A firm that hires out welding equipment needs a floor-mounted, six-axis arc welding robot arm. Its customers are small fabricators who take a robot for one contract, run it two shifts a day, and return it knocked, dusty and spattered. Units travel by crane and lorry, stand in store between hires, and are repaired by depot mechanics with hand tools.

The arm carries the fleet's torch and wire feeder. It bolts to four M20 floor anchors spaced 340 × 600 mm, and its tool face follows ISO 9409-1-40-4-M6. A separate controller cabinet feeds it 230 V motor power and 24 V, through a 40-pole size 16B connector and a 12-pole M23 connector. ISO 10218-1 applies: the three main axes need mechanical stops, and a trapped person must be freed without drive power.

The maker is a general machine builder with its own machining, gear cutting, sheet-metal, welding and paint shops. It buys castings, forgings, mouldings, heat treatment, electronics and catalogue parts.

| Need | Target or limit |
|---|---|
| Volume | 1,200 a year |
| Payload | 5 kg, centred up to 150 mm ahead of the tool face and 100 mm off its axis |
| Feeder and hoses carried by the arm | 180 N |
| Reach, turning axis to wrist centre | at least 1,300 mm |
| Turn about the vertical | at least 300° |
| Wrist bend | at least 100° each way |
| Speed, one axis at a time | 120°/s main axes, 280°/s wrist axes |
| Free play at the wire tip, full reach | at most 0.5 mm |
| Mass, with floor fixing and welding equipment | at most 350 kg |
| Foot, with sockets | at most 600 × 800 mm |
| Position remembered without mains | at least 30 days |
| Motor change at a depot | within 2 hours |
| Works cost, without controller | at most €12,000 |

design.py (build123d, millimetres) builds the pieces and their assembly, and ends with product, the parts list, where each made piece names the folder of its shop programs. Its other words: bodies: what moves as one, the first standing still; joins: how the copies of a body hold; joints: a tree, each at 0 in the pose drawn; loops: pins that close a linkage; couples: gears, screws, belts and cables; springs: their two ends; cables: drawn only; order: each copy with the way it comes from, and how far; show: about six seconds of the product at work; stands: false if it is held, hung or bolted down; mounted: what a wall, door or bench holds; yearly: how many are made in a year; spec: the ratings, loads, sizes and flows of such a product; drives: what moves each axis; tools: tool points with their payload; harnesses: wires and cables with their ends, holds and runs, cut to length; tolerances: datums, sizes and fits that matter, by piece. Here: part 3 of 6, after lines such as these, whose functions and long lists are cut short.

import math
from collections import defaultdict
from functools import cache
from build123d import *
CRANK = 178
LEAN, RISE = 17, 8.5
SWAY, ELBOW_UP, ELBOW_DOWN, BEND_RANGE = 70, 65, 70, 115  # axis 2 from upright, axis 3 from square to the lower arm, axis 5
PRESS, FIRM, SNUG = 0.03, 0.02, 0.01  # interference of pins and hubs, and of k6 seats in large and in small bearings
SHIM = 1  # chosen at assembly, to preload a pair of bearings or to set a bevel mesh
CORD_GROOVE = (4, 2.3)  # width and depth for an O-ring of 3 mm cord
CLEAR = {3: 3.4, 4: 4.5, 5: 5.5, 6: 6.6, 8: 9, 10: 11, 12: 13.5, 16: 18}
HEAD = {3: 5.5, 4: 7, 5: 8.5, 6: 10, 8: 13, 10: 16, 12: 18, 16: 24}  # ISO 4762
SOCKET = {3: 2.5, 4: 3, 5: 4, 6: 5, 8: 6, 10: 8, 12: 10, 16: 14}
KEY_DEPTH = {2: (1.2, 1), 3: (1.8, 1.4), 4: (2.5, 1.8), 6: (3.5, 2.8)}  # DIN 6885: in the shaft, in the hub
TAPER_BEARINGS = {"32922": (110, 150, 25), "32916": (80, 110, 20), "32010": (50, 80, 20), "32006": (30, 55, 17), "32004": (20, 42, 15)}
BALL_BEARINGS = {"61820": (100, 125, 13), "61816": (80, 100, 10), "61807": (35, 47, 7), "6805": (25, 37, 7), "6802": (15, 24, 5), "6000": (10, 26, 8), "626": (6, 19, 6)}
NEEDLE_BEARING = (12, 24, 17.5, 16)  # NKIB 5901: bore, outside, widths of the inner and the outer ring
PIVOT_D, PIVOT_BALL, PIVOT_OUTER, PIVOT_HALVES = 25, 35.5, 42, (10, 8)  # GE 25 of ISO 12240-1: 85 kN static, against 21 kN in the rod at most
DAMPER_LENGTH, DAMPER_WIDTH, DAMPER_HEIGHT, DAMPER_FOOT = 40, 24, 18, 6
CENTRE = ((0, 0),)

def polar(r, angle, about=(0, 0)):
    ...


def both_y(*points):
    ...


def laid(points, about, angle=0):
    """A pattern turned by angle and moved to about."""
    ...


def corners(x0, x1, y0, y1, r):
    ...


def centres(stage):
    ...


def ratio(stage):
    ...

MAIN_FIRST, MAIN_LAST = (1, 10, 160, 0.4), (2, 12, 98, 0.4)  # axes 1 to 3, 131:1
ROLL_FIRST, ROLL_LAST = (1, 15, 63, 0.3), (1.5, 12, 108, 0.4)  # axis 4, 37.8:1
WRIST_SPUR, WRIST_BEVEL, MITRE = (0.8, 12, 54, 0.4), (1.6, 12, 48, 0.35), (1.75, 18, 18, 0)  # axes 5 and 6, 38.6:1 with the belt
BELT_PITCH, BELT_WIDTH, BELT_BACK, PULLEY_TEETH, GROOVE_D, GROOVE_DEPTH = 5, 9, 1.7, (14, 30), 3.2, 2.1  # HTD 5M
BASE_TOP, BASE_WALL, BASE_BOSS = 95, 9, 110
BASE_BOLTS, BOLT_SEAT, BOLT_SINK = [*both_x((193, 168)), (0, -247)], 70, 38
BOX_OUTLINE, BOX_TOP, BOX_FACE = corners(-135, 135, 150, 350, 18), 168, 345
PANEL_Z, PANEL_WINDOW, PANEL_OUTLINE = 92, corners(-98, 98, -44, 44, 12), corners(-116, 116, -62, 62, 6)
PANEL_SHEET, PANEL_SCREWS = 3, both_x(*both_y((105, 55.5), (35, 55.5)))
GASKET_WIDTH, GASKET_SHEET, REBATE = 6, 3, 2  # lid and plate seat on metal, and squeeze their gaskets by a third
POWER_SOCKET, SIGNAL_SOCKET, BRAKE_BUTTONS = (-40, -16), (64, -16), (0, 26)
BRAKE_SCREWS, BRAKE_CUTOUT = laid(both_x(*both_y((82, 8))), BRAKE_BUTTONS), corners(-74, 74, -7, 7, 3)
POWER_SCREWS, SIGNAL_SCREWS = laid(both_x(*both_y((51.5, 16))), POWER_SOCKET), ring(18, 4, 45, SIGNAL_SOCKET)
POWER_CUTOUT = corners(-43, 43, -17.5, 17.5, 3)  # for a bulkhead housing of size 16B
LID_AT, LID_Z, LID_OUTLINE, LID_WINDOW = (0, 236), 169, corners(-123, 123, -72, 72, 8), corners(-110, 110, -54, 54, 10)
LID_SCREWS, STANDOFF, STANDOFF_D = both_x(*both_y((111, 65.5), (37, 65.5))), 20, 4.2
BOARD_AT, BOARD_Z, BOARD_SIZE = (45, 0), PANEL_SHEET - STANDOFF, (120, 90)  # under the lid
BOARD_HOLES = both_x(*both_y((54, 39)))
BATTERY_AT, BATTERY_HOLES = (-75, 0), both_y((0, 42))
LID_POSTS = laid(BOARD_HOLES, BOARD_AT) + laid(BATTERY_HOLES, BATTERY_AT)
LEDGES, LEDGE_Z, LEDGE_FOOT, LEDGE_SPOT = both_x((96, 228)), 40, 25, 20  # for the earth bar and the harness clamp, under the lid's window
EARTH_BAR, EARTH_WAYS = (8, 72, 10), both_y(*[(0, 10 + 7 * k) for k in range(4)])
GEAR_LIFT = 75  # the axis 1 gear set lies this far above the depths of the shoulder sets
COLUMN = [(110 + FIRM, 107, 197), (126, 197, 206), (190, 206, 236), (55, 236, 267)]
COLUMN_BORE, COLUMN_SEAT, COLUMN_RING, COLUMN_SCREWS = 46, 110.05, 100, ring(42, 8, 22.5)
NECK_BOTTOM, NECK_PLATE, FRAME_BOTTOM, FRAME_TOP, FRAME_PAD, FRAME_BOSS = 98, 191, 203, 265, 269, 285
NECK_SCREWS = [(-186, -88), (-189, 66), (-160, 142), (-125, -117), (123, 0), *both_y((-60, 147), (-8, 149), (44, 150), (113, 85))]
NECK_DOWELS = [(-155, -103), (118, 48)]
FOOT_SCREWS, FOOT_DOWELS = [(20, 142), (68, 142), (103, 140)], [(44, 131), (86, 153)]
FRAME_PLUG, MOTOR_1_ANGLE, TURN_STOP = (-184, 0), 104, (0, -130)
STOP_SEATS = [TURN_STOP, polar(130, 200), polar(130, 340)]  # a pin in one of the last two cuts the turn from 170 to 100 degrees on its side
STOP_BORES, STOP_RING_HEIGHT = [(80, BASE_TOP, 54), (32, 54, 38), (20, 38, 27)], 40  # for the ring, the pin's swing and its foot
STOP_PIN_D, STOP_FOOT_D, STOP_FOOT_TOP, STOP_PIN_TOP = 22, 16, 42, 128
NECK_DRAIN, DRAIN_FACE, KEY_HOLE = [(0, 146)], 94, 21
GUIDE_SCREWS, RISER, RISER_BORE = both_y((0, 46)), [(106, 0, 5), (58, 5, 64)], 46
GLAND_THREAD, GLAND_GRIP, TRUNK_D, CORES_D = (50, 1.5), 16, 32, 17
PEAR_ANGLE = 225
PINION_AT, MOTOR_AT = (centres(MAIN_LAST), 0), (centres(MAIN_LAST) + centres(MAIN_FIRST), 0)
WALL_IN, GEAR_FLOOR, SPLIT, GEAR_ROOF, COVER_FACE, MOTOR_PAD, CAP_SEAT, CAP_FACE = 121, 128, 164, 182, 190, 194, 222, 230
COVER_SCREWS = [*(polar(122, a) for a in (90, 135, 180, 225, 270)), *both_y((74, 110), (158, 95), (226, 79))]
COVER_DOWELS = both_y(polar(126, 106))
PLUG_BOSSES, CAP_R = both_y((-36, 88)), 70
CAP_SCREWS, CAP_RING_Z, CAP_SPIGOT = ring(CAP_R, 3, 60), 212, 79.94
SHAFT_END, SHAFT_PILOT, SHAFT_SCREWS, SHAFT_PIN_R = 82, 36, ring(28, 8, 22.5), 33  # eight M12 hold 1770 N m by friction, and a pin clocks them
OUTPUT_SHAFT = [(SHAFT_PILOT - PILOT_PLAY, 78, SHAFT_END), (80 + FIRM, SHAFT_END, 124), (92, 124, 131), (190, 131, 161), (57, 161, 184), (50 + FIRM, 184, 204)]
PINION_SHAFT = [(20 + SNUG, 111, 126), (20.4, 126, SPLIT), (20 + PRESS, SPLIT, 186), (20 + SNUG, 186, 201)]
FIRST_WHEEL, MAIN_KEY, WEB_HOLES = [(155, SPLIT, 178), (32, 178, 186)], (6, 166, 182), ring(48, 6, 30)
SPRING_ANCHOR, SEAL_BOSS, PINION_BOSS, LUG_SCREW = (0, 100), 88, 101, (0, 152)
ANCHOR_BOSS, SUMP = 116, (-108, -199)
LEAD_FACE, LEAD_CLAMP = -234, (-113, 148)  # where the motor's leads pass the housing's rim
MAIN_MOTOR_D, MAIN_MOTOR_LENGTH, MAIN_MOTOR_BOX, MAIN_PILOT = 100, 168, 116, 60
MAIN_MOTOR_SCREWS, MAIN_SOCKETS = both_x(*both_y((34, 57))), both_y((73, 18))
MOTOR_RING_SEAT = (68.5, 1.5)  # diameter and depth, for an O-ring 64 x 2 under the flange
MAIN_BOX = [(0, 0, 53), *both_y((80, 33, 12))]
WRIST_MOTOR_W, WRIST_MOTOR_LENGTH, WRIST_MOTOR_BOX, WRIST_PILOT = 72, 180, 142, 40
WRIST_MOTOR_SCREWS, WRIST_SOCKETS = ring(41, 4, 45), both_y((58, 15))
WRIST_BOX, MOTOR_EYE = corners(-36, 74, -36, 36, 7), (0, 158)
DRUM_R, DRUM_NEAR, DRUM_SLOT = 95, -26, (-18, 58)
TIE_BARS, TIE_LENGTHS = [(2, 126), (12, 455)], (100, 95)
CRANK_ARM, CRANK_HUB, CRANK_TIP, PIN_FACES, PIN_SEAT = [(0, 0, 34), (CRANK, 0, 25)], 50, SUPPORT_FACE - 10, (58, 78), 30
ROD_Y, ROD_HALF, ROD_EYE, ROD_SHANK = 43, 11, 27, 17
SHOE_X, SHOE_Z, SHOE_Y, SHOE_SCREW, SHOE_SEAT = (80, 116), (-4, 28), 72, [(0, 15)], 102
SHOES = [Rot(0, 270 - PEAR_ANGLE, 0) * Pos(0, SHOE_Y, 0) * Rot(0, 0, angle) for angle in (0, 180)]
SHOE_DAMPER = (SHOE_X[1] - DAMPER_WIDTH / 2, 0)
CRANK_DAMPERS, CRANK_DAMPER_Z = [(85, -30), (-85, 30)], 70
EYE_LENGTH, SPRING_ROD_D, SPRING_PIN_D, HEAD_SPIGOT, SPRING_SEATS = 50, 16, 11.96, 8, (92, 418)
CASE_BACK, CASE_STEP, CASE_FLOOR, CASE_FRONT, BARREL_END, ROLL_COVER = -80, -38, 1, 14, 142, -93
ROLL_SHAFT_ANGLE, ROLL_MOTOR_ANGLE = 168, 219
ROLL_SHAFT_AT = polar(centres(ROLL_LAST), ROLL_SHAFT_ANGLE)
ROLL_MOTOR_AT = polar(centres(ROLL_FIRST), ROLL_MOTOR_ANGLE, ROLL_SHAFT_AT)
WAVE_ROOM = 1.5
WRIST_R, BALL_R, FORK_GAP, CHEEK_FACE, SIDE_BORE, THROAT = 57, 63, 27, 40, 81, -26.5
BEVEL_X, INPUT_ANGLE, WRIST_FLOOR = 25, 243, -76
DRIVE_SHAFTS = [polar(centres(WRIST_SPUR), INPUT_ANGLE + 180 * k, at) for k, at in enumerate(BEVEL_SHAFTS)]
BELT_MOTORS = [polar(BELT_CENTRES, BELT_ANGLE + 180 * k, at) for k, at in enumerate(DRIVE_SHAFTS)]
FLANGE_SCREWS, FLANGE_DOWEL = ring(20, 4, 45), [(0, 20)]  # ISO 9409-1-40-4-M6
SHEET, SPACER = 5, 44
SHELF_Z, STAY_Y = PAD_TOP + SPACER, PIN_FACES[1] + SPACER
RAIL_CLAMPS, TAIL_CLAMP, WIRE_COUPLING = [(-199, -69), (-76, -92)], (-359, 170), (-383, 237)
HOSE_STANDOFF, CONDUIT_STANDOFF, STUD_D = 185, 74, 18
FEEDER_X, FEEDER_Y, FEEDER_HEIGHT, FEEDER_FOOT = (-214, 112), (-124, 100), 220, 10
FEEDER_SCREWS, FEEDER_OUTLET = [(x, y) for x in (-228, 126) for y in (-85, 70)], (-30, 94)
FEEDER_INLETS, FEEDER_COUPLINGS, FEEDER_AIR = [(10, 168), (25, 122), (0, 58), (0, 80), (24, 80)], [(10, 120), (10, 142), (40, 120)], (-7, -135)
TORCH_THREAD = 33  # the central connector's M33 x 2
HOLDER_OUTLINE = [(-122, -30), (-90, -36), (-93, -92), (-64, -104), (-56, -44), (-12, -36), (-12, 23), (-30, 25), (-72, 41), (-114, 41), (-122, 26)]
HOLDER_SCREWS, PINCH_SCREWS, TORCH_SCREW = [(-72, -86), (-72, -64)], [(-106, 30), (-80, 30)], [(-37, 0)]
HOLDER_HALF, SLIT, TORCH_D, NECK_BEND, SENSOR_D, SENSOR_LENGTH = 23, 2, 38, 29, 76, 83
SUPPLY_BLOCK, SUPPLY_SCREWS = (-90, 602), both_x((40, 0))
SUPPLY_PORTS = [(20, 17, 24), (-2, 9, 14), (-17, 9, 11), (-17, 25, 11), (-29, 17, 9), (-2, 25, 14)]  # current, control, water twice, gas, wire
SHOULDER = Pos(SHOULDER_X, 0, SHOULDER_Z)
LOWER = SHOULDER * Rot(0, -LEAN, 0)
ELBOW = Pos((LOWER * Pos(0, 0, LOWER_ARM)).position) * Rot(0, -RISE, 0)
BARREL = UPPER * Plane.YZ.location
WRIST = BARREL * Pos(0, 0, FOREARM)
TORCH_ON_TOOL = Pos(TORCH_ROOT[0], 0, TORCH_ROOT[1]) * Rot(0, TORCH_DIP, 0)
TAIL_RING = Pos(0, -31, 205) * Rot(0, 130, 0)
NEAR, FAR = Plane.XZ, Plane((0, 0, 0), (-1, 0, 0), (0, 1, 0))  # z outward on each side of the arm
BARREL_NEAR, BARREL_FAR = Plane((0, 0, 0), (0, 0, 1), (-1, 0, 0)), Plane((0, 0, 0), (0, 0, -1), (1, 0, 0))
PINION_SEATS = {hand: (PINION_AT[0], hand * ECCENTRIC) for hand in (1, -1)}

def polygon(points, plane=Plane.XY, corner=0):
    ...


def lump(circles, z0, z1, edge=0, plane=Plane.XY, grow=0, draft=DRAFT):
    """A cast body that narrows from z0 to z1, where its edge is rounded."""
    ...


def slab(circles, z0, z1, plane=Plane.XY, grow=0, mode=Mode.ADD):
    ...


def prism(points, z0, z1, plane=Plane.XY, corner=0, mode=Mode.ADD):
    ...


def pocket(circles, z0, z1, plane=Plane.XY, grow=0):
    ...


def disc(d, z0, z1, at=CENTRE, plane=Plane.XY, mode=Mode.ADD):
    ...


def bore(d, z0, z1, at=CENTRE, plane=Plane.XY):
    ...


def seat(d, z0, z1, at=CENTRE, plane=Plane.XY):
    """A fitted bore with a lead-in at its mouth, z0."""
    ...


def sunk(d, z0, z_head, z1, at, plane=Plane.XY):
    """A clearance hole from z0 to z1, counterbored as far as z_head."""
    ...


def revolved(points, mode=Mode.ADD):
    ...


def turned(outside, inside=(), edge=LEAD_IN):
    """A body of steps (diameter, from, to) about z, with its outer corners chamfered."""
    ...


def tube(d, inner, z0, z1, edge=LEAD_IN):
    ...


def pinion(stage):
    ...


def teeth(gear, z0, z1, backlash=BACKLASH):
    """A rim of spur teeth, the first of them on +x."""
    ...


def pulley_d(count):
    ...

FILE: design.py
@cache
def make_connector_plate():
    with BuildPart() as plate:
        slab(PANEL_OUTLINE, 0, PANEL_SHEET)
        bore(CLEAR[5], 0, PANEL_SHEET, PANEL_SCREWS)
        pocket(laid(POWER_CUTOUT, POWER_SOCKET), 0, PANEL_SHEET)
        bore(24, 0, PANEL_SHEET, [SIGNAL_SOCKET])
        pocket(laid(BRAKE_CUTOUT, BRAKE_BUTTONS), 0, PANEL_SHEET)
        bore(3, 0, PANEL_SHEET, POWER_SCREWS + SIGNAL_SCREWS + BRAKE_SCREWS)
    return plate.part


@cache
def make_service_lid():
    with BuildPart() as lid:  # board and battery lift out with it
        slab(LID_OUTLINE, 0, PANEL_SHEET)
        bore(CLEAR[5], 0, PANEL_SHEET, LID_SCREWS)
        bore(STANDOFF_D, 0, PANEL_SHEET, LID_POSTS)
    return lid.part


def gasket(window):
    """Closed-cell EPDM, self-adhesive, drawn unsqueezed."""
    with BuildPart() as frame:
        slab(window, 0, GASKET_SHEET, grow=GASKET_WIDTH - 0.5)
        pocket(window, 0, GASKET_SHEET)
    return frame.part


@cache
def make_lid_gasket():
    return gasket(LID_WINDOW)


@cache
def make_plate_gasket():
    return gasket(PANEL_WINDOW)


@cache
def make_measuring_board():
    with BuildPart() as board:
        Box(*BOARD_SIZE, 1.6, align=(Align.CENTER, Align.CENTER, Align.MIN))
        bore(3.2, 0, 1.6, BOARD_HOLES)
    return board.part


@cache
def make_torch_holder():
    with BuildPart() as holder:  # a slit clamp on an arm
        prism(HOLDER_OUTLINE, -HOLDER_HALF, HOLDER_HALF, NEAR, 8.5)
        pocket(corners(-110, -40, -120, -48, 1), -HOLDER_HALF, 0, NEAR)
        seat(TORCH_D + 0.05, HOLDER_OUTLINE[0][0], 0, plane=Plane.YZ)
        with Locations((-67, 0, 30)):
            Box(120, SLIT, 40, mode=Mode.SUBTRACT)
        sunk(6, HOLDER_HALF, 17, 0, PINCH_SCREWS + HOLDER_SCREWS, NEAR)
        bore(6, 0, -HOLDER_HALF, PINCH_SCREWS, NEAR)
        bore(CLEAR[6], HOLDER_HALF, 0, TORCH_SCREW, NEAR)
    return holder.part


# ======== Bought units
@cache
def make_main_motor():
    lid = MAIN_MOTOR_LENGTH - 10
    with BuildPart() as motor:
        disc(MAIN_MOTOR_D, 0, MAIN_MOTOR_BOX)
        for x, y in MAIN_MOTOR_SCREWS:
            slab([(x, y, 9), (0.6 * x, 0.6 * y, 11)], 0, 13)
        disc(MAIN_PILOT - 0.04, -5, 0)
        slab(MAIN_BOX, MAIN_MOTOR_BOX, lid - 1)
        slab(MAIN_BOX, lid - 1, lid, grow=-1)
        add(lump(MAIN_BOX, lid, MAIN_MOTOR_LENGTH, 5))
        add(lump([(0, 0, 22)], MAIN_MOTOR_LENGTH, MAIN_MOTOR_LENGTH + 5, 2, draft=15))
        disc(8, lid, MAIN_MOTOR_LENGTH + 2, both_y((-28, 32), (30, 37), (79, 32)))
        disc(17, MAIN_MOTOR_BOX - 4, MAIN_MOTOR_BOX, MAIN_SOCKETS)
        bore(CLEAR[8], 0, 13, MAIN_MOTOR_SCREWS)
        bore(90, 14, lid - 4)
        bore(17.06, -5, lid + 4)
    return motor.part


@cache
def make_main_rotor():
    z0 = SPLIT - MOTOR_PAD - 1
    with BuildPart() as rotor:  # the pinion is part of the motor's shaft
        turned([(8.3, z0, z0 + 17), (17, z0 + 17, 24), (54, 24, 88), (17, 88, MAIN_MOTOR_LENGTH - 6.1)])
        disc(24, 14.1, 24)
        teeth(pinion(MAIN_FIRST), z0, z0 + 17)
    return rotor.part


@cache
def make_wrist_motor():
    half, lid = WRIST_MOTOR_W / 2, WRIST_MOTOR_LENGTH - 6
    with BuildPart() as motor:
        slab(corners(-half, half, -half, half, 4), 0, WRIST_MOTOR_BOX)
        for x, y in WRIST_MOTOR_SCREWS:
            pocket(laid(corners(-9, 9, -9, 9, 5), (1.13 * x, 1.13 * y)), 8, WRIST_MOTOR_BOX)
        disc(WRIST_PILOT - 0.04, -2.5, 0)
        slab(WRIST_BOX, WRIST_MOTOR_BOX, lid - 1)
        slab(WRIST_BOX, lid - 1, lid, grow=-1)
        add(lump(WRIST_BOX, lid, WRIST_MOTOR_LENGTH, 3))
        disc(6, lid, WRIST_MOTOR_LENGTH + 1.5, both_y((-16, 29), (66, 27)))
        disc(14, WRIST_MOTOR_BOX - 4, WRIST_MOTOR_BOX, WRIST_SOCKETS)
        bore(CLEAR[5], 0, 8, WRIST_MOTOR_SCREWS)
        bore(9, WRIST_MOTOR_BOX, WRIST_MOTOR_LENGTH, WRIST_MOTOR_SCREWS)
        bore(5, -half, 7 - half, [MOTOR_EYE], Plane.YZ)
        bore(60, 10, lid - 6)
        bore(12.06, -3, lid)
    return motor.part


@cache
def make_wrist_rotor():
    with BuildPart() as rotor:
        turned([(7.98, -26, -12), (12, -12, 10.1), (18, 10.1, 24), (32, 24, 94), (12, 94, WRIST_MOTOR_LENGTH - 6.1)], edge=0.3)
        slab([(0, -23, 1), (0, -15, 1)], 3, 4.8, Plane.YZ)
    return rotor.part


@cache
def make_ring(d, inner, z0, z1, edge=0.3):
    """Stators, brakes, resolvers, shims and washers."""
    with BuildPart() as part:
        tube(d, inner, z0, z1, edge)
    return part.part


@cache
def make_inner_ring(size):
    d, outer, width = {**TAPER_BEARINGS, **BALL_BEARINGS}[size]
    r, h = d / 2, (outer - d) / 2
    with BuildPart() as part:  # with its row of balls or rollers as one band
        tube(d + 0.64 * h, d, 0, width, 0.3)
        if size in TAPER_BEARINGS:
            revolved([(r + 0.2 * h, 0.15 * width), (r + 0.78 * h, 0.15 * width), (r + 0.64 * h, 0.85 * width), (r + 0.2 * h, 0.85 * width)])
        else:
            with Locations((0, 0, width / 2)):
                Torus(r + h / 2, 0.27 * h)
    return part.part


@cache
def make_outer_ring(size):
    d, outer, width = {**TAPER_BEARINGS, **BALL_BEARINGS}[size]
    r, h = d / 2, (outer - d) / 2
    with BuildPart() as part:
        tube(outer, d + 1.2 * h, 0, width, 0.3)
        if size in TAPER_BEARINGS:
            revolved([(0, 0), (r + 0.81 * h + 0.03, 0), (r + 0.61 * h + 0.03, width), (0, width)], Mode.SUBTRACT)
        else:
            with Locations((0, 0, width / 2)):
                Torus(r + h / 2, 0.27 * h + 0.03, mode=Mode.SUBTRACT)
    return part.part


def needle_rows(play=0, mode=Mode.ADD):
    """The needles and, behind them, the balls that take the thrust, each row as one band"""
    disc(20 + 2 * play, 1.5 - play, 8.5 + play, mode=mode)
    with Locations((0, 0, 12.5)):
        Torus(9, 1.5 + play, mode=mode)


@cache
def make_needle_inner_ring():
    d, _, width, _ = NEEDLE_BEARING
    with BuildPart() as part:
        turned([(16, 0, width)], edge=0.3)
        needle_rows()
        seat(d, 0, width)
    return part.part


@cache
def make_needle_outer_ring():
    _, outer, _, width = NEEDLE_BEARING
    with BuildPart() as part:
        tube(outer, 19, 0, width, 0.3)
        needle_rows(0.03, Mode.SUBTRACT)
    return part.part


@cache
def make_wave_spring():
    strip, height = 0.3, WAVE_ROOM + 0.2
    with BuildPart() as spring:  # three waves, drawn 0.2 into their seat
        rims = [Edge.make_spline([(*polar(r, a), (height - strip) / 2 * (1 + math.cos(math.radians(3 * a)))) for a in range(0, 360, 15)], periodic=True) for r in (10.5, 12.9)]
        add(Solid.extrude(Face.make_surface_from_curves(*rims), (0, 0, strip)))
    return spring.part


@cache
def make_pivot_ball():
    with BuildPart() as ball:
        Sphere(PIVOT_BALL / 2)
        disc(PIVOT_OUTER, -PIVOT_HALVES[0], PIVOT_HALVES[0], mode=Mode.INTERSECT)
        bore(PIVOT_D, -ROD_HALF, ROD_HALF)
    return ball.part


@cache
def make_pivot_race():
    with BuildPart() as race:
        turned([(PIVOT_OUTER, -PIVOT_HALVES[1], PIVOT_HALVES[1])])
        Sphere(PIVOT_BALL / 2 + 0.02, mode=Mode.SUBTRACT)
    return race.part


@cache
def make_seal(d, outer, width):
    r, rim = d / 2, outer / 2
    with BuildPart() as seal:
        revolved([(r + 1, 0), (rim, 0), (rim, width), (rim - 1.5, width), (rim - 1.5, 1.5), (r + 2, 1.5), (r + 2, 0.8 * width), (r, 0.8 * width), (r, 0.5 * width)])
    return seal.part


@cache
def make_o_ring(d, cord):
    with BuildPart() as seal:
        Torus((d + cord) / 2, cord / 2)
    return seal.part


@cache
def make_screw(d, length):
    with BuildPart() as screw:
        turned([(d, -length, 0), (HEAD[d], 0, d)], edge=0.06 * d)
        with BuildSketch(Plane.XY.offset(d)):
            RegularPolygon(SOCKET[d] / 2, 6, major_radius=False)
        extrude(amount=-0.55 * d, mode=Mode.SUBTRACT)
    return screw.part


@cache
def make_shoulder_screw():
    with BuildPart() as screw:
        turned([(10, -16, 0), (11.97, 0, 10), (18, 10, 18)])
        with BuildSketch(Plane.XY.offset(18)):
            RegularPolygon(3, 6, major_radius=False)
        extrude(amount=-5, mode=Mode.SUBTRACT)
    return screw.part


@cache
def make_circlip():
    with BuildPart() as clip:
        disc(18.5, 0, 1.1)
        bore(9, 0, 1.1)
        Box(12, 7.6, 3, align=(Align.MIN, Align.CENTER, Align.CENTER), mode=Mode.SUBTRACT)
    return clip.part


@cache
def make_set_screw(d, length):
    with BuildPart() as screw:
        turned([(d, -length, 0)], edge=0.1 * d)
        with BuildSketch():
            RegularPolygon(d / 4, 6, major_radius=False)
        extrude(amount=-d / 2, mode=Mode.SUBTRACT)
    return screw.part

@cache
def make_nut(d, flats, height):
    with BuildPart() as nut:
        with BuildSketch():
            RegularPolygon(flats / 2, 6, major_radius=False)
            Circle(d / 2, mode=Mode.SUBTRACT)
        extrude(amount=height)
    return nut.part


@cache
def make_dowel(d, length):
    with BuildPart() as pin:
        turned([(d, 0, length)], edge=0.1 * d)
    return pin.part


@cache
def make_diamond_pin(d, length):
    with BuildPart() as pin:  # a p6 shank, and an f7 head that is relieved along x
        turned([(d + FIRM, 0, length / 2 - 0.5), (d - FIRM, length / 2 - 0.5, length)], edge=0.1 * d)
        for side in (1, -1):
            relief = [(0.12, 0.5), (0.4, 0), (0.12, -0.5), (1, -0.5), (1, 0.5)]
            prism([(side * x * d, y * d) for x, y in relief], length / 2 - 0.5, length, mode=Mode.SUBTRACT)
    return pin.part


@cache
def make_slotted_pin():
    with BuildPart() as pin:  # ISO 8752, as fitted
        tube(3, 1.8, 0, 16, 0.2)
        Box(3, 0.2, 40, align=(Align.MIN, Align.CENTER, Align.CENTER), mode=Mode.SUBTRACT)
    return pin.part


@cache
def make_lock_washer():
    with BuildPart() as washer:  # DIN 6798 A, pressed flat
        tube(10, 5.3, 0, 1, 0.1)
        with PolarLocations(5, 12):
            Box(2.6, 0.4, 3, mode=Mode.SUBTRACT)
    return washer.part


@cache
def make_earth_bar():
    width, _, height = EARTH_BAR
    with BuildPart() as bar:
        Box(*EARTH_BAR, align=(Align.CENTER, Align.CENTER, Align.MIN))
        disc(5.5, height, height + 3, EARTH_WAYS)
        bore(4.5, -width, width, [(y, height / 2) for _, y in EARTH_WAYS], Plane.YZ)
        bore(CLEAR[5], 0, height)
    return bar.part


@cache
def make_board_standoff():
    with BuildPart() as post:  # its closed head keeps the lid tight
        turned([(STANDOFF_D, 0, STANDOFF)], edge=0.1)
        bore(3, STANDOFF - 9.5, STANDOFF)
    return post.part


@cache
def make_key(width, length):
    with BuildPart() as key:
        slab([(0, width / 2, width / 2), (0, length - width / 2, width / 2)], 0, width, Plane.YZ)
    return key.part


@cache
def make_oil_plug():
    with BuildPart() as plug:  # DIN 908 M16 x 1.5
        turned([(16, -12, 0), (21, 0, 3)])
        with BuildSketch(Plane.XY.offset(3)):
            RegularPolygon(4, 6, major_radius=False)
        extrude(amount=-7, mode=Mode.SUBTRACT)
    return plug.part


@cache
def make_damper():
    with BuildPart() as damper:
        add(lump(corners(-DAMPER_WIDTH / 2, DAMPER_WIDTH / 2, -DAMPER_LENGTH / 2, DAMPER_LENGTH / 2, 4), 0, DAMPER_HEIGHT, 2))
        sunk(6, DAMPER_HEIGHT, DAMPER_FOOT, 0, CENTRE)
    return damper.part


@cache
def make_rod_end():
    with BuildPart() as eye:
        disc(34, -4, 4, plane=NEAR)
        disc(15, -4.95, 4.95, plane=NEAR)
        revolved([(0, 14), (3.5, 14), (9, 24), (9, EYE_LENGTH), (0, EYE_LENGTH)])
        bore(12, -6, 6, plane=NEAR)
        bore(12, EYE_LENGTH - 23, EYE_LENGTH)
    return eye.part


@cache
def make_belt():
    pulleys = [(*BELT_MOTORS[0], pulley_d(PULLEY_TEETH[0]) / 2), (*DRIVE_SHAFTS[0], pulley_d(PULLEY_TEETH[1]) / 2)]
    with BuildPart() as belt:  # its back only
        slab(pulleys, 0, BELT_WIDTH, grow=BELT_BACK)
        pocket(pulleys, 0, BELT_WIDTH)
    return belt.part


@cache
def make_end_plug():
    with BuildPart() as plug:
        turned([(36, 0, 5)])
    return plug.part


@cache
def make_stop_plug():
    with BuildPart() as plug:  # keeps dust out of a turn buffer that has no pin
        turned([(STOP_PIN_D - 1, -10, 0), (30, 0, 2)])
    return plug.part


def clamp_centre(d):
    return 0, -d / 2 - 9, d / 2 + 5


@cache
def make_cable_clamp(d, screw=5):
    _, y, z = clamp_centre(d)
    with BuildPart() as clamp:  # a loop clamp; the bundle runs along x
        disc(15, 0, 5)
        prism([(-6, 0), (6, 0), (6, y), (-6, y)], 2.5, 5)
        disc(d + 5.5, -6, 6, [(y, z)], Plane.YZ)
        bore(d, -6, 6, [(y, z)], Plane.YZ)
        bore(CLEAR[screw], 0, 5)
    return clamp.part


@cache
def make_hose_loop():
    with BuildPart() as loop:
        disc(STUD_D, HOSE_STANDOFF, HOSE_STANDOFF + 40)
        disc(52, -8, 8, plane=Plane(TAIL_RING))
        bore(42, -8, 8, plane=Plane(TAIL_RING))
        bore(CLEAR[8], HOSE_STANDOFF, HOSE_STANDOFF + 40)
    return loop.part


@cache
def make_harness_gland():
    with BuildPart() as gland:
        turned([(GLAND_THREAD[0], -10, 0), (56, 0, 4), (46, 4, GLAND_GRIP + 6)])
        with BuildSketch(Plane.XY.offset(GLAND_GRIP - 8)):
            RegularPolygon(25, 6, major_radius=False)
        extrude(amount=10)
        bore(TRUNK_D, -10, GLAND_GRIP + 6)
    return gland.part


@cache
def make_supply_coupling():
    with BuildPart() as block:  # the welding source's lines plug in from below
        add(lump(corners(-49, 49, -14, 14, 4), 0, 34, 2))
        for x, z, d in SUPPLY_PORTS:
            disc(d, -17, 0, [(x, z)], Plane.XZ)
            bore(d - 3, 0, 15, [(x, z)], Plane.XZ)
        sunk(8, 34, 32, 0, SUPPLY_SCREWS)
    return block.part


WIRE_LINE = WIRE_COUPLING[1] - SHELF_Z - SHEET - FEEDER_OUTLET[1], STAY_Y + FEEDER_OUTLET[0]


@cache
def make_wire_coupling():
    with BuildPart() as coupling:  # in line with the feeder's rolls
        disc(STUD_D, CONDUIT_STANDOFF, CONDUIT_STANDOFF + 30)
        disc(34, -52, -2, [WIRE_LINE], Plane.YZ)
        disc(18, -80, 10, [WIRE_LINE], Plane.YZ)
        bore(3, -80, 10, [WIRE_LINE], Plane.YZ)
        sunk(8, CONDUIT_STANDOFF + 40, CONDUIT_STANDOFF + 30, CONDUIT_STANDOFF, CENTRE)
    return coupling.part


@cache
def make_air_fitting():
    with BuildPart() as fitting:
        turned([(16, -18, 0), (20, 0, 6), (15, 6, 16)], [(6, -18, 16)])
    return fitting.part


@cache
def make_power_socket():
    with BuildPart() as socket:
        slab(corners(-56.5, 56.5, -21.5, 21.5, 4), 0, 4)
        slab(POWER_CUTOUT, -8, 0, grow=-0.5)
        slab(POWER_CUTOUT, 4, 28, grow=3.5)
        pocket(POWER_CUTOUT, 14, 28)
        bore(CLEAR[3], 0, 4, laid(POWER_SCREWS, (-POWER_SOCKET[0], -POWER_SOCKET[1])))
    return socket.part


@cache
def make_signal_socket():
    with BuildPart() as socket:
        slab(corners(-17, 17, -17, 17, 3), 0, 4)
        disc(23, -8, 22)
        bore(19, 10, 22)
        bore(CLEAR[3], 0, 4, laid(SIGNAL_SCREWS, (-SIGNAL_SOCKET[0], -SIGNAL_SOCKET[1])))
    return socket.part


@cache
def make_brake_buttons():
    at = [(25 * k - 62.5, 0) for k in range(6)]
    with BuildPart() as strip:  # one button for each axis
        slab(corners(-88, 88, -13, 13, 4), 0, 4)
        slab(BRAKE_CUTOUT, -12, 0, grow=-0.5)
        slab(corners(52, 73.5, -6, 6, 2), -24, -12)  # terminals
        disc(24, 4, 14, at)
        bore(20, 3, 14, at)  # each cap lies 8 deep in its guard
        disc(13, 3, 6, at)
        bore(CLEAR[3], 0, 4, laid(BRAKE_SCREWS, (-BRAKE_BUTTONS[0], -BRAKE_BUTTONS[1])))
    return strip.part


@cache
def make_battery():
    with BuildPart() as battery:
        add(lump(corners(-24, 24, -30, 30, 8), 0, 32, 4))
        slab([(*at, 7) for at in BATTERY_HOLES], 0, 2)
        bore(CLEAR[3], 0, 2, BATTERY_HOLES)
    return battery.part


@cache
def make_wire_feeder():
    (back, front), (near, far) = FEEDER_X, FEEDER_Y
    section = [(near + 3, FEEDER_FOOT + 3, 3), (far - 3, FEEDER_FOOT + 3, 3), (near + 22, FEEDER_HEIGHT - 22, 22), (far - 22, FEEDER_HEIGHT - 22, 22)]
    with BuildPart() as feeder:
        slab(section, back, front, Plane.YZ, grow=-1.5)
        for x in (back, front - 8):
            slab(section, x, x + 8, Plane.YZ)
        pocket(corners(near + 10, far - 10, FEEDER_FOOT + 4, FEEDER_HEIGHT - 6, 14), back + 4, front - 4, Plane.YZ)
        for y in sorted({y for _, y in FEEDER_SCREWS}):
            slab(corners(back - 24, front + 24, y - 11, y + 11, 4), 0, FEEDER_FOOT + 2)
        sunk(5, FEEDER_FOOT + 2, 7, 0, FEEDER_SCREWS)
        disc(7, back + 8, front - 8, [(42, FEEDER_HEIGHT - 1)], Plane.YZ)  # the lid's hinge
        for y in (34, 66):  # the seams of the lid and of the fixed cover
            pocket(corners(back + 8, front - 8, y - 0.6, y + 0.6, 0.5), FEEDER_HEIGHT - 2.5, FEEDER_HEIGHT)
        plate_screws = [(y, z) for y in (near + 14, -12, far - 14) for z in (FEEDER_FOOT + 20, FEEDER_HEIGHT - 16)]
        disc(8, back - 2.5, back, plate_screws, Plane.YZ)
        disc(8, front, front + 2.5, plate_screws, Plane.YZ)
        for x in (back + 44, front - 44):  # its two slide latches
            add(lump(corners(x - 22, x + 22, near + 42, near + 66, 9), FEEDER_HEIGHT - 2, FEEDER_HEIGHT + 2, 1.5))
            pocket(corners(x - 16, x + 16, near + 47, near + 61, 6), FEEDER_HEIGHT, FEEDER_HEIGHT + 3)
        heads = [(x, z) for x in (back + 16, front - 16) for z in (32, 168)]
        disc(8, -near - 2, -near + 1, heads, NEAR)
        disc(8, -far + 2, -far - 1, heads, NEAR)
        disc(52, front, front + 12, [FEEDER_OUTLET], Plane.YZ)
        bore(TORCH_THREAD, front - 4, front + 12, [FEEDER_OUTLET], Plane.YZ)
        disc(14, front, front + 22, FEEDER_COUPLINGS, Plane.YZ)  # water and sensor couplings
        disc(34, back - 14, back, FEEDER_INLETS[:2], Plane.YZ)  # current and control sockets
        disc(16, back - 14, back, [*FEEDER_INLETS[2:], FEEDER_OUTLET], Plane.YZ)  # water, gas and wire
        bore(3, back - 14, back + 4, [FEEDER_OUTLET], Plane.YZ)
        disc(12, -near - 2, -FEEDER_AIR[1], [(FEEDER_AIR[0], 20)], NEAR)  # elbow for the air that blows the torch clean
        disc(13, 4, 27, [FEEDER_AIR])
        disc(36, back - 12, back, [(50, 190)], Plane.YZ)
    return feeder.part


@cache
def make_feeder_drive():
    y, z = FEEDER_OUTLET
    with BuildPart() as drive:  # geared motor, four rolls, pressure levers and wire guide on the partition
        slab(corners(FEEDER_X[0] + 4, FEEDER_X[1] - 4, FEEDER_FOOT + 4, FEEDER_HEIGHT - 6, 4), -y - 22, -y - 20, NEAR)
        slab(corners(-60, 100, FEEDER_FOOT + 4, 170, 4), -y - 22, -y - 10, NEAR)
        disc(40, -y - 10, -y + 8, [(x, z + dz) for x in (-10, 55) for dz in (-21, 21)], NEAR)
        for x in (-10, 55):
            slab([(x, z + 21, 9), (x + 22, z + 62, 6)], -y + 8, -y + 14, NEAR)
        disc(8, -70, 104, [FEEDER_OUTLET], Plane.YZ)
        disc(TORCH_THREAD, 90, FEEDER_X[1], [FEEDER_OUTLET], Plane.YZ)
        disc(90, -y - 85, -y - 22, [(22, z - 20)], NEAR)
        disc(70, -160, 0, [(y + 58, z - 30)], Plane.YZ)
    return drive.part


@cache
def make_torch_plug():
    with BuildPart() as plug:  # central connector with its kink guard
        revolved([(0, -12), (TORCH_THREAD / 2, -12), (TORCH_THREAD / 2, 0), (24, 0), (24, 32), (21, 35), (21, 82), (18, 92), (17, 274), (0, 274)])
        for z in range(104, 170, 12):
            disc(39, z, z + 5)
    return plug.part


@cache
def make_shock_sensor():
    tang = Plane(TORCH_ON_TOOL * NEAR.location)
    with BuildPart() as sensor:
        disc(SENSOR_D, 0, SENSOR_LENGTH - 8, plane=Plane.YZ)
        fillet(sensor.edges().filter_by(GeomType.CIRCLE), 4)
        bore(SENSOR_D + 1, SENSOR_LENGTH - 17, SENSOR_LENGTH - 16, plane=Plane.YZ)  # the seam of its front cap
        disc(SENSOR_D - 2, SENSOR_LENGTH - 18, SENSOR_LENGTH - 15, plane=Plane.YZ)
        disc(SENSOR_D - 10, SENSOR_LENGTH - 8, SENSOR_LENGTH, plane=Plane.YZ)
        slab([(-84, -112, 20), (*HOLDER_SCREWS[1], 12)], -16, 0, tang)
        disc(24.96, -4, 0, plane=Plane.YZ)
        disc(5.96, -5, 0, FLANGE_DOWEL, Plane.YZ)
        sunk(6, 150, 10, 0, FLANGE_SCREWS, Plane.YZ)
        bore(6, -16, 0, HOLDER_SCREWS, tang)
    return sensor.part


@cache
def make_torch_body():
    with BuildPart() as torch:
        revolve(polygon([(-205, 0), (-205, 17), (-150, 19), (-148, 24), (-122, 24), (-122, TORCH_D / 2), (-4, TORCH_D / 2), (0, 14), (0, 0)]), Axis.X)
        for x in (-204, -180, -168):  # the ribs of its kink guard
            disc(39, x, x + 5, plane=Plane.YZ)
        bore(16, -20, 0, plane=Plane.YZ)
        bore(6, 20, 10, TORCH_SCREW, NEAR)
    return torch.part


NECK_END = polar(80, 90 - NECK_BEND, (20, -80))
NOZZLE = Pos(NECK_END[0], 0, NECK_END[1]) * Rot(0, 90 + NECK_BEND, 0)


@cache
def make_torch_neck():
    with BuildPart() as nozzle:  # gas nozzle round the contact tip
        revolved([(0, 0), (8, 0), (8, 32), (11.5, 34), (11.5, 46), (10.5, 47), (10.5, 96), (8.5, 112), (7, 112), (8.5, 80), (3.5, 80), (3, 110), (0, 110)])
    with BuildPart() as neck:
        with BuildLine(Plane.XZ):
            start = Line((-20, 0), (20, 0))
            JernArc(start @ 1, start % 1, 80, -NECK_BEND)
        with BuildSketch(Plane.YZ.offset(-20)):
            Circle(8)
        sweep()
        disc(24, 0, 10, plane=Plane.YZ)
        add(NOZZLE * nozzle.part)
    return neck.part


# ======== Where each copy goes, on which body, and what it is joined to
PLACES, BODIES, JOINS, JOINTS, COUPLES, LOOPS = defaultdict(list), defaultdict(list), [], [], [], []
OVER = Rot(180, 0, 0)


def put(piece, body, *places):
    """Places copies of a piece, and gives their names."""
    names = [f"{piece}-{len(PLACES[piece]) + k + 1}" for k in range(len(places))]
    PLACES[piece] += places
    BODIES[body] += names
    return names


def over(frame, z, at=CENTRE, down=False):
    return [frame * Pos(x, y, z) * (OVER if down else Location()) for x, y in at]


def way(frame, *direction):
    return tuple((frame * Pos(*(direction or (0, 0, 1)))).position - frame.position)


def spot(frame, *point):
    return tuple((frame * Pos(*point)).position)


def join(copies, host, how="press"):
    JOINS.extend([copy, host[0], how] for copy in copies)
    return copies


def screws(d, length, body, places, kind="Screw"):
    """Class 12.9, fitted with thread lock, which also seals the holes that open into a gear case."""
    return put(f"{kind} M{d}x{length}", body, *places)


def body_of(copies):
    return next(body for body, names in BODIES.items() if copies[0] in names)


def bearing(size, place, shaft, housing):
    """The inner ring is pressed on; the outer ring is a push fit in an H7 bore."""
    return join(put(f"Bearing {size} inner", body_of(shaft), place), shaft) + put(f"Bearing {size} outer", body_of(housing), place)


def pressed(piece, host, *places):
    # Dowels, keys and seals are drawn at their nominal size, without the oversize that grips
    return join(put(piece, body_of(host), *places), host)


def retained(piece, shaft, place):
    """A piece that slides onto its seat, with retaining compound."""
    return join(put(piece, body_of(shaft), place), shaft, "glue")


def dowel_pair(d, length, host, joint, pair, down=False):
    """A round and a diamond pin across a joint, so that the distance of the holes may stray."""
    (x0, y0), (x1, y1) = pair
    half_in = Rot(0, 0, math.degrees(math.atan2(y1 - y0, x1 - x0))) * (OVER if down else Location()) * Pos(0, 0, -length / 2)
    return [pressed(f"{kind} {d}x{length}", host, joint * Pos(*at) * half_in)[0] for kind, at in zip(("Dowel", "Diamond pin"), pair)]


def clocking_pin(d, length, host, joint, at, down=False):
    """A diamond pin beside a spigot."""
    radial = Rot(0, 0, math.degrees(math.atan2(at[1], at[0])))
    return pressed(f"Diamond pin {d}x{length}", host, joint * Pos(*at) * radial * (OVER if down else Location()) * Pos(0, 0, -length / 2))


def damper(body, pad):
    return [step(put("Damper", body, pad), pad, 20), step(screws(6, 12, body, over(pad, DAMPER_FOOT)), pad, 30)]


def oil_plug(place):
    return [step(put("Plug washer", "frame", place), place, 50), step(put("Oil plug", "frame", place * Pos(0, 0, 1.5)), place, 50)]


def key(d, size, shaft, place):
    width, z0, z1 = size
    return pressed(f"Key {width}x{z1 - z0:.0f}", shaft, place * Pos(d / 2 - KEY_DEPTH[width][0], 0, z0))


def step(copies, frame=None, travel=0, *direction):
    """The copies come in along z of the frame: from above, or from below if travel is negative."""
    if frame is None:
        return {"put": copies}
    return {"put": copies, "from": [math.copysign(1, travel) * v for v in way(frame, *direction)], "travel": abs(travel)}


def group(name, *steps):
    return {"group": name, "steps": list(steps)}


def hinge(name, on, moves, frame, **more):
    JOINTS.append({"name": name, "type": "hinge", "on": on, "moves": moves, "at": spot(frame, 0, 0, 0), "axis": way(frame), **more})


def geared(follows, drive, by, follower, driver):
    COUPLES.append({"follows": follows, "drive": drive, "ratio": by, "between": [follower[0], driver[0]]})


def meshed(stage, wheel_angle, toward):
    """The angle of a pinion that meshes with its wheel, seen from which it lies in the direction toward."""
    return toward + 180 + 180 / stage[1] + (toward - wheel_angle) * ratio(stage)


def motor(kind, axis, body, place, rotor_angle=0):
    """Case, stator, brake, resolver and rotor of one servo motor."""
    hinge(f"motor {axis}", body, f"rotor {axis}", place * Pos(0, 0, 5))
    fixed = [name for part in ("motor", "motor stator", "motor brake", "motor resolver") for name in put(f"{kind} {part}", body, place)]
    return fixed + put(f"{kind} motor rotor", f"rotor {axis}", place * Rot(0, 0, rotor_angle))


WORLD = Location()
SQUARE = RISE - LEAN  # axis 3 where the two arms stand square
UPRIGHT, RAISED, ARM_AT_REST = {"axis 2": LEAN}, {"axis 3": SQUARE - 40}, {"axis 2": 0, "axis 3": 0}
CRANK_PIN = SHOULDER * Rot(0, -RISE, 0) * Pos(-CRANK, 0, 0) * NEAR.location
LEVER_PIN = ELBOW * Pos(-CRANK, 0, 0) * NEAR.location
hinge("axis 1", "base", "frame", Pos(0, 0, 154), range=[-170 - 90, 170 - 90])
hinge("axis 2", "frame", "lower arm", SHOULDER * FAR.location * Pos(0, 0, 114), range=[LEAN - SWAY, LEAN + SWAY], after=RAISED)
# Axis 3 is the angle between the two arms. Its motor sits in the frame, where the crank turns by the sum of axes 2 and 3: 135 degrees up, 140 down.
hinge("axis 3", "lower arm", "upper arm", ELBOW * FAR.location, range=[SQUARE - ELBOW_UP, SQUARE + ELBOW_DOWN], after=UPRIGHT)
hinge("crank", "frame", "crank", SHOULDER * FAR.location * Pos(0, 0, -114))
hinge("rod pivot", "crank", "rod", CRANK_PIN * Pos(0, 0, ROD_Y))
hinge("axis 4", "upper arm", "forearm", BARREL * Pos(0, 0, 70), range=[-150, 150])
hinge("axis 5", "forearm", "tilt body", WRIST * BARREL_FAR.location, range=[-BEND_RANGE, BEND_RANGE], after={**ARM_AT_REST, "axis 6": 0})
hinge("axis 6", "tilt body", "flange", WRIST * Pos(0, 0, 42), range=[-300, 300], after={**ARM_AT_REST, "axis 5": 0})

# ---- Base
floor_plate, base, column = put("Floor plate", "base", WORLD), put("Base", "base", WORLD), put("Column", "base", WORLD)
base_washers = put("Washer 16", "base", *over(WORLD, BOLT_SEAT, BASE_BOLTS))
base_bolts = screws(16, 70, "base", over(WORLD, BOLT_SEAT + 3, BASE_BOLTS))
column_screws = screws(12, 40, "base", over(WORLD, 85, COLUMN_SCREWS, down=True))
turn_buffer = pressed("Turn buffer", base, *over(WORLD, STOP_BORES[0][2], STOP_SEATS))
stop_pin = pressed("Stop pin", turn_buffer, Pos(*TURN_STOP))
stop_plugs = [pressed("Stop plug", [buffer], Pos(*at, STOP_BORES[0][2] + STOP_RING_HEIGHT))[0] for buffer, at in zip(turn_buffer[1:], STOP_SEATS[1:])]
PANEL = FAR.location * Pos(0, PANEL_Z, BOX_FACE)
LID = Pos(*LID_AT, LID_Z)
BOARD, BATTERY = over(LID, BOARD_Z, [BOARD_AT, BATTERY_AT], down=True)
EARTH, BASE_HOLD = Pos(*LEDGES[0], LEDGE_Z + 1), Pos(*LEDGES[1], LEDGE_Z) * Rot(0, 0, 90)
panel, lid = put("Connector plate", "base", PANEL), put("Service lid", "base", LID)
BASE_FITTINGS = [
    step(put("O-ring 100x3", "base", Pos(0, 0, COLUMN[0][1] - CORD_GROOVE[1] / 2)), WORLD, 20),
    step(retained("Base wear ring", base, WORLD), WORLD, 30),
]
BASE_WIRING = [
    step(put("Harness clamp", "base", BASE_HOLD) + put("Earth lock washer", "base", EARTH * OVER), BASE_HOLD, 140), step(put("Earth bar", "base", EARTH), EARTH, 140),
    step(screws(5, 12, "base", over(BASE_HOLD, 5)) + screws(5, 20, "base", over(EARTH, EARTH_BAR[2])), BASE_HOLD, 150),
]
LID_STEPS = [
    group("lid", step(lid), step(pressed("Board standoff", lid, *over(LID, PANEL_SHEET, LID_POSTS, down=True)), LID, 25),
          step(join(put("Lid gasket", "base", LID * OVER), lid, "glue"), LID, -25),
          step(put("Measuring board", "base", BOARD), BOARD, 20), step(put("Battery", "base", BATTERY), BATTERY, 20),
          step(screws(3, 8, "base", over(BOARD, 1.6, BOARD_HOLES) + over(BATTERY, 2, BATTERY_HOLES)), BOARD, 45)),
    {"put": ["@lid"], "path": [(0, 0, 10), (0, 4, 0), (0, 0, 50), (0, 150, 0)]}, step(screws(5, 10, "base", over(LID, PANEL_SHEET, LID_SCREWS)), LID, 20),
]
PANEL_BENCH = [
    step(panel), step(join(put("Plate gasket", "base", PANEL * OVER), panel, "glue"), PANEL, -20),
    step(put("Power socket", "base", PANEL * Pos(*POWER_SOCKET, 3)) + put("Signal socket", "base", PANEL * Pos(*SIGNAL_SOCKET, 3)), PANEL, 30),
    step(put("Brake release buttons", "base", PANEL * Pos(*BRAKE_BUTTONS, 3)), PANEL, 40),
    step(screws(3, 8, "base", over(PANEL, 7, POWER_SCREWS + SIGNAL_SCREWS + BRAKE_SCREWS)), PANEL, 40),
]

# ---- The three main gear trains, which share pinion shaft, first wheel and motor
frame, neck = put("Frame", "frame", WORLD), put("Bearing neck", "frame", WORLD)


def gear_train(axis, box, wheel_angle, motor_angle, box_angle, sense, big_wheel, housing, cover):
    """Gives the steps that line the housing's seat and the cover's, the bench steps of the pinion shaft, the steps that fit the motor, and the motor's frame.
    All cones are pressed on at the bench, with the shaft's other end on the anvil. The large wheel then lies between the pinion shaft's lower cone and its first wheel,
    so the two shafts are brought into mesh from the side, and go into their seats together.
    The mesh is set under a bridge that stands in for the cover; then both bushes are fixed with their notches at the angle found."""
    body, shaft_angle = f"pinion shaft {axis}", meshed(MAIN_LAST, wheel_angle, 0)
    at = box * Pos(*PINION_AT) * Rot(0, 0, shaft_angle)
    flange = box * Pos(*polar(centres(MAIN_FIRST), motor_angle, PINION_AT), MOTOR_PAD) * Rot(0, 0, box_angle)
    shaft = put("Pinion shaft", body, at)
    first = pressed("First wheel", shaft, at)
    hinge(body, "frame", body, at * Pos(0, 0, SPLIT))
    servo = motor("Main", axis, "frame", flange, meshed(MAIN_FIRST, shaft_angle, motor_angle) - box_angle)
    geared(body, "crank" if axis == 3 else f"axis {axis}", sense * ratio(MAIN_LAST), shaft, big_wheel)
    geared(f"motor {axis}", body, -ratio(MAIN_FIRST), servo[-1:], first)
    throw = box * Pos(*PINION_SEATS[sense]) * Rot(0, 0, 90 - 90 * sense)
    low_bush = retained("Eccentric bush", housing, throw * Pos(0, 0, PINION_SHAFT[0][1]))
    high_bush = retained("Eccentric bush", cover, throw * Pos(0, 0, PINION_SHAFT[-1][2]) * Rot(0, 180, 0))
    # The upper bearing of axis 1 stands above the oil: it is packed with grease, which a seal on the wheel's hub keeps in.
    grease_seal = [step(pressed("Shaft seal 32", high_bush, at * Pos(0, 0, PINION_SHAFT[-1][1] - 4.5)), at, 30)] if axis == 1 else []
    bench = group(body, step(shaft), step(key(20, MAIN_KEY, shaft, at), at, 15, 1, 0, 0), step(first, at, 50), *grease_seal,
                  step(bearing("32004", at * Pos(0, 0, PINION_SHAFT[-1][1]), shaft, cover), at, 30),
                  step(bearing("32004", at * Pos(0, 0, PINION_SHAFT[0][2]) * OVER, shaft, housing), at, -30))
    foot = step(low_bush, at, 80)
    head = [step(put("Shim 37x47", "frame", throw * Pos(0, 0, PINION_SHAFT[-1][2])), at, -90), step(high_bush, at, -90)]
    seal = step(put("O-ring 64x2", "frame", flange * Pos(0, 0, -MOTOR_RING_SEAT[1] / 2)), flange, 50)
    return foot, head, bench, [seal, step(servo, flange, 80), step(screws(8, 25, "frame", over(flange, 13, MAIN_MOTOR_SCREWS), "Painted screw"), flange, 200)], flange


def shoulder_gearbox(axis, side, hand, name, cover_name, link):
    outward = SHOULDER * side.location
    box = outward * Rot(0, 0, 90 + hand * (PEAR_ANGLE - 90))
    housing, cover = put(name, "frame", outward), put(cover_name, "frame", box)
    lead_hold = outward * Plane((hand * LEAD_FACE, *LEAD_CLAMP), (0, 0, hand), (-hand, 0, 0)).location
    link_angle = RISE if axis == 3 else -LEAN
    shaft = put("Output shaft", link, outward * Rot(0, 0, link_angle))
    foot_bush, cover_bush, train, fit_motor, flange = gear_train(axis, box, link_angle - 90 - hand * (PEAR_ANGLE - 90), 0, 0, hand, shaft, housing, cover)
    bench = group(
        f"gearbox {axis}", step(housing),
        step(pressed("Spring pin", housing, outward * Pos(*SPRING_ANCHOR)), outward, -50),
        foot_bush,
        group(f"output shaft {axis}", step(shaft), step(bearing("32916", outward * Pos(0, 0, OUTPUT_SHAFT[1][2]) * OVER, shaft, housing), outward, -60),
              step(clocking_pin(8, 24, shaft, outward * Rot(0, 0, link_angle) * Pos(0, 0, SHAFT_END), (SHAFT_PIN_R, 0), down=True), outward, -30)),
        train, group(f"gears {axis}", step([f"@output shaft {axis}"]), step([f"@pinion shaft {axis}"], box, 70, 1, 0, 0)), step([f"@gears {axis}"], outward, 110),
        step(pressed("Shaft seal 80", housing, outward * Pos(0, 0, 90)), outward, -40),
        step(dowel_pair(8, 24, housing, box * Pos(0, 0, SPLIT), COVER_DOWELS), outward, 60),
        group(f"cover {axis}", step(cover), *cover_bush), step([f"@cover {axis}"], outward, 60),  # on flange sealant
        step(screws(8, 35, "frame", over(box, COVER_FACE - 4, COVER_SCREWS), "Painted screw"), outward, 60),
        step(bearing("32010", outward * Pos(0, 0, OUTPUT_SHAFT[-1][1]), shaft, cover), outward, 60),
        step(put("Shim 72x80", "frame", outward * Pos(0, 0, OUTPUT_SHAFT[-1][2])), outward, 40),
        group(f"cap {axis}", step(put("Bearing cap", "frame", box)), {"put": put("O-ring 75x3", "frame", box * Pos(0, 0, CAP_RING_Z)), "in_place": "opened"}),
        step([f"@cap {axis}"], outward, 40),
        step(screws(6, 12, "frame", over(box, CAP_SEAT + 3, CAP_SCREWS), "Painted screw"), outward, 30),
        *oil_plug(box * Pos(*PLUG_BOSSES[hand > 0], MOTOR_PAD)), *oil_plug(outward * Pos(hand * SUMP[0], SUMP[1], ANCHOR_BOSS) * OVER),
        step(put("Lifting lug", "frame", outward * Pos(0, 0, SPLIT)), outward, 70),
        step(screws(10, 25, "frame", over(outward, SPLIT + 8, [LUG_SCREW]), "Painted screw"), outward, 70))
    foot = [(x, -hand * y) for x, y in FOOT_SCREWS], [(x, -hand * y) for x, y in FOOT_DOWELS]
    foot_screws = step(screws(12, 40, "frame", over(WORLD, FRAME_TOP - 22, foot[0], down=True)), WORLD, -100)
    if link == "crank":
        # This gearbox is lined up with the other by dial gauge, to 0.02: in height by its shim, and sideways in its screw holes. Its dowel holes are then drilled and reamed through the frame's.
        fit = [bench, step(put("Foot shim", "frame", Pos(0, 0, FRAME_TOP) * OVER), WORLD, 20), step([f"@gearbox {axis}"], outward, 140), foot_screws,
               step(pressed("Dowel 8x24", housing, *over(WORLD, FRAME_TOP - 12, foot[1])), WORLD, -90)]
    else:
        fit = [bench, step([f"@gearbox {axis}"], outward, 140), step(dowel_pair(8, 24, housing, Pos(0, 0, FRAME_TOP), foot[1], down=True), WORLD, -90), foot_screws]
    fit_motor += [step(put("Lead clamp", "frame", lead_hold), lead_hold, 30), step(screws(5, 12, "frame", over(lead_hold, 5)), lead_hold, 30)]
    return fit, fit_motor, flange, lead_hold


neck_bush, frame_bush, train_1, fit_motor_1, MOTOR_1 = gear_train(1, Pos(0, 0, GEAR_LIFT) * Rot(0, 0, 180), 0, MOTOR_1_ANGLE - 180, MOTOR_1_ANGLE - 90, 1, column, neck, frame)
fit_gearbox_2, fit_motor_2, MOTOR_2, LEAD_HOLD_2 = shoulder_gearbox(2, FAR, -1, "Left gear housing", "Left gear cover", "lower arm")
fit_gearbox_3, fit_motor_3, MOTOR_3, LEAD_HOLD_3 = shoulder_gearbox(3, NEAR, 1, "Right gear housing", "Gear cover", "crank")

# ---- Lower arm and crank
ARM_SIDE, CRANK_SIDE = LOWER * NEAR.location, SHOULDER * NEAR.location * Rot(0, 0, 180 + RISE)
lower_arm, crank = put("Lower arm", "lower arm", LOWER), put("Crank", "crank", CRANK_SIDE)
CRANK_STOPS = [s for x, y in CRANK_DAMPERS for s in damper("crank", CRANK_SIDE * Plane((x, y, CRANK_DAMPER_Z), (0, 0, 1), (0, -1, 0)).location)]
fit_gearbox_3[0]["steps"] += [
    group("crank", step(crank), step(pressed("Rod pin", crank, CRANK_PIN), CRANK_PIN, 60), *CRANK_STOPS,
          step(bearing("61816", ARM_SIDE * Pos(0, 0, CRANK_TIP), crank, lower_arm), ARM_SIDE, -20)), step(["@crank"], CRANK_SIDE, -30),
    step(screws(12, 80, "crank", over(CRANK_SIDE, CRANK_TIP, SHAFT_SCREWS, down=True)), CRANK_SIDE, -90)]
ARM_BENCH = [step(lower_arm), *[step(pressed(f"Tie bar {length}", lower_arm, ARM_SIDE * Pos(*at, -length / 2)), ARM_SIDE, 110) for at, length in zip(TIE_BARS, TIE_LENGTHS)]]
for shoe in (LOWER * at for at in SHOES):
    radial = shoe * Plane.YZ.location
    ARM_BENCH += [step(put("Stop shoe", "lower arm", shoe), radial, 30), step(screws(10, 40, "lower arm", over(radial, SHOE_SEAT, SHOE_SCREW)), radial, 60),
                  *damper("lower arm", shoe * Pos(*SHOE_DAMPER, SHOE_Z[0]) * OVER)]
GLAND, AIR_HOLD = Pos(0, 0, FRAME_PAD + RISER[-1][2]), Pos(*GUIDE_SCREWS[0], FRAME_PAD + RISER[0][2]) * Rot(0, 0, 180)

GEARBOX_UNIT = [
    step(frame), *fit_gearbox_2,
    group("lower arm", *ARM_BENCH), step(["@lower arm"], ARM_SIDE, 200),
    step(screws(12, 40, "lower arm", over(ARM_SIDE, -DRUM_SLOT[1] - 2, SHAFT_SCREWS)), ARM_SIDE, 200),
    *fit_gearbox_3,
    *frame_bush, train_1, group("column", step(column), step(bearing("32922", Pos(0, 0, COLUMN[0][2]) * OVER, column, neck), WORLD, -100)),
    group("gears 1", step(["@column"]), step(["@pinion shaft 1"], WORLD, -70, 1, 0, 0)), step(["@gears 1"], WORLD, -100),
    group("neck", step(neck), neck_bush),
    step(dowel_pair(8, 24, frame, Pos(0, 0, FRAME_BOTTOM), NECK_DOWELS, down=True), WORLD, -40),
    step(["@neck"], WORLD, -120),  # on flange sealant
    step(screws(10, 30, "frame", over(WORLD, NECK_PLATE + 1.5, NECK_SCREWS, down=True), "Painted screw"), WORLD, -130),
    step(bearing("32922", Pos(0, 0, BASE_BOSS + SHIM), column, neck), WORLD, -60),
    step(put("Shim 110x123", "base", Pos(0, 0, BASE_BOSS)), WORLD, -30),
    step(pressed("Shaft seal 125", neck, Pos(0, 0, NECK_BOTTOM + 0.5)), WORLD, -30),
    step(pressed("Shaft seal 55", frame, Pos(0, 0, 267) * OVER), WORLD, 30),
    step(put("Cable riser", "frame", Pos(0, 0, FRAME_PAD)), WORLD, 30),
    step(put("Air hose clamp", "frame", AIR_HOLD), WORLD, 30),
    step(screws(6, 16, "frame", over(WORLD, FRAME_PAD + RISER[0][2], GUIDE_SCREWS[1:])) + screws(6, 20, "frame", over(AIR_HOLD, 5)), WORLD, 40), step(put("Harness gland", "frame", GLAND), WORLD, 30),
    *oil_plug(Pos(*FRAME_PLUG, FRAME_PAD)), *oil_plug(FAR.location * Pos(*NECK_DRAIN[0], DRAIN_FACE)),
    *fit_motor_1, *fit_motor_2, *fit_motor_3,
]

# ---- Upper arm and axis 4
elbow_housing, forearm = put("Elbow housing", "upper arm", BARREL), put("Forearm tube", "forearm", BARREL)
roll_cover, seal_ring, roll_wheel = put("Roll gear cover", "upper arm", BARREL), put("Seal ring", "upper arm", BARREL), pressed("Roll wheel", forearm, BARREL)
ROLL_ANGLE = meshed(ROLL_LAST, 0, ROLL_SHAFT_ANGLE)
ROLL = BARREL * Pos(*ROLL_SHAFT_AT) * Rot(0, 0, ROLL_ANGLE)
MOTOR_4, ROTOR_4_ANGLE = BARREL * Pos(*ROLL_MOTOR_AT, CASE_FRONT) * Rot(0, 0, -90), meshed(ROLL_FIRST, ROLL_ANGLE, ROLL_MOTOR_ANGLE) + 90
roll_shaft = put("Roll pinion shaft", "pinion shaft 4", ROLL)
roll_first = pressed("Roll first wheel", roll_shaft, ROLL)
hinge("pinion shaft 4", "upper arm", "pinion shaft 4", ROLL * Pos(0, 0, CASE_STEP))
motor_4 = motor("Wrist", 4, "upper arm", MOTOR_4, ROTOR_4_ANGLE)
roll_pinion = retained("Roll motor pinion", motor_4[-1:], MOTOR_4 * Pos(0, 0, -27) * Rot(0, 0, ROTOR_4_ANGLE))
geared("pinion shaft 4", "axis 4", -ratio(ROLL_LAST), roll_shaft, roll_wheel)
geared("motor 4", "pinion shaft 4", -ratio(ROLL_FIRST), roll_pinion, roll_first)
belt_case, wrist_housing, tilt_body = put("Belt case", "forearm", BARREL), put("Wrist housing", "forearm", WRIST), put("Tilt body", "tilt body", WRIST)

# ---- Wrist
BEND = WRIST * Plane((BEVEL_X, 0, 0), (0, 0, -1), (1, 0, 0)).location
TWIST = WRIST * Plane((-BEVEL_X, 0, 0), (0, 0, 1), (-1, 0, 0)).location
IDLER = WRIST * BARREL_NEAR.location
tool_flange, bend_wheel, twist_wheel = put("Tool flange", "flange", WRIST), put("Bend wheel", "tilt body", BEND), put("Twist wheel", "twist wheel", TWIST)
flange_mitre, idler_mitre = pressed("Mitre gear", tool_flange, WRIST), put("Mitre gear", "idler", IDLER)
hinge("idler", "tilt body", "idler", IDLER * Pos(0, 0, 22))

# The twist wheel turns in the forearm by the sum of axes 5 and 6. A key drives the idler from it; that key is listed as a loop
hinge("twist wheel", "forearm", "twist wheel", IDLER * Pos(0, 0, CHEEK_FACE + 2))
LOOPS.append({"between": ["twist wheel", "idler"], "at": spot(IDLER, 6.5, 0, 27), "axis": way(IDLER)})
geared("idler", "axis 6", -ratio(MITRE), idler_mitre, flange_mitre)
wrist_plate = put("Wrist plate", "forearm", WRIST)
# The wrist's bearings, too, are pressed on at the bench; each input pinion then goes into the housing in mesh with its wheel.
WRIST_BENCH, SHAFT_STEPS, BELT_STEPS, MOTOR_STEPS, WRIST_MOTORS = [step(wrist_housing)], [], [], [], []
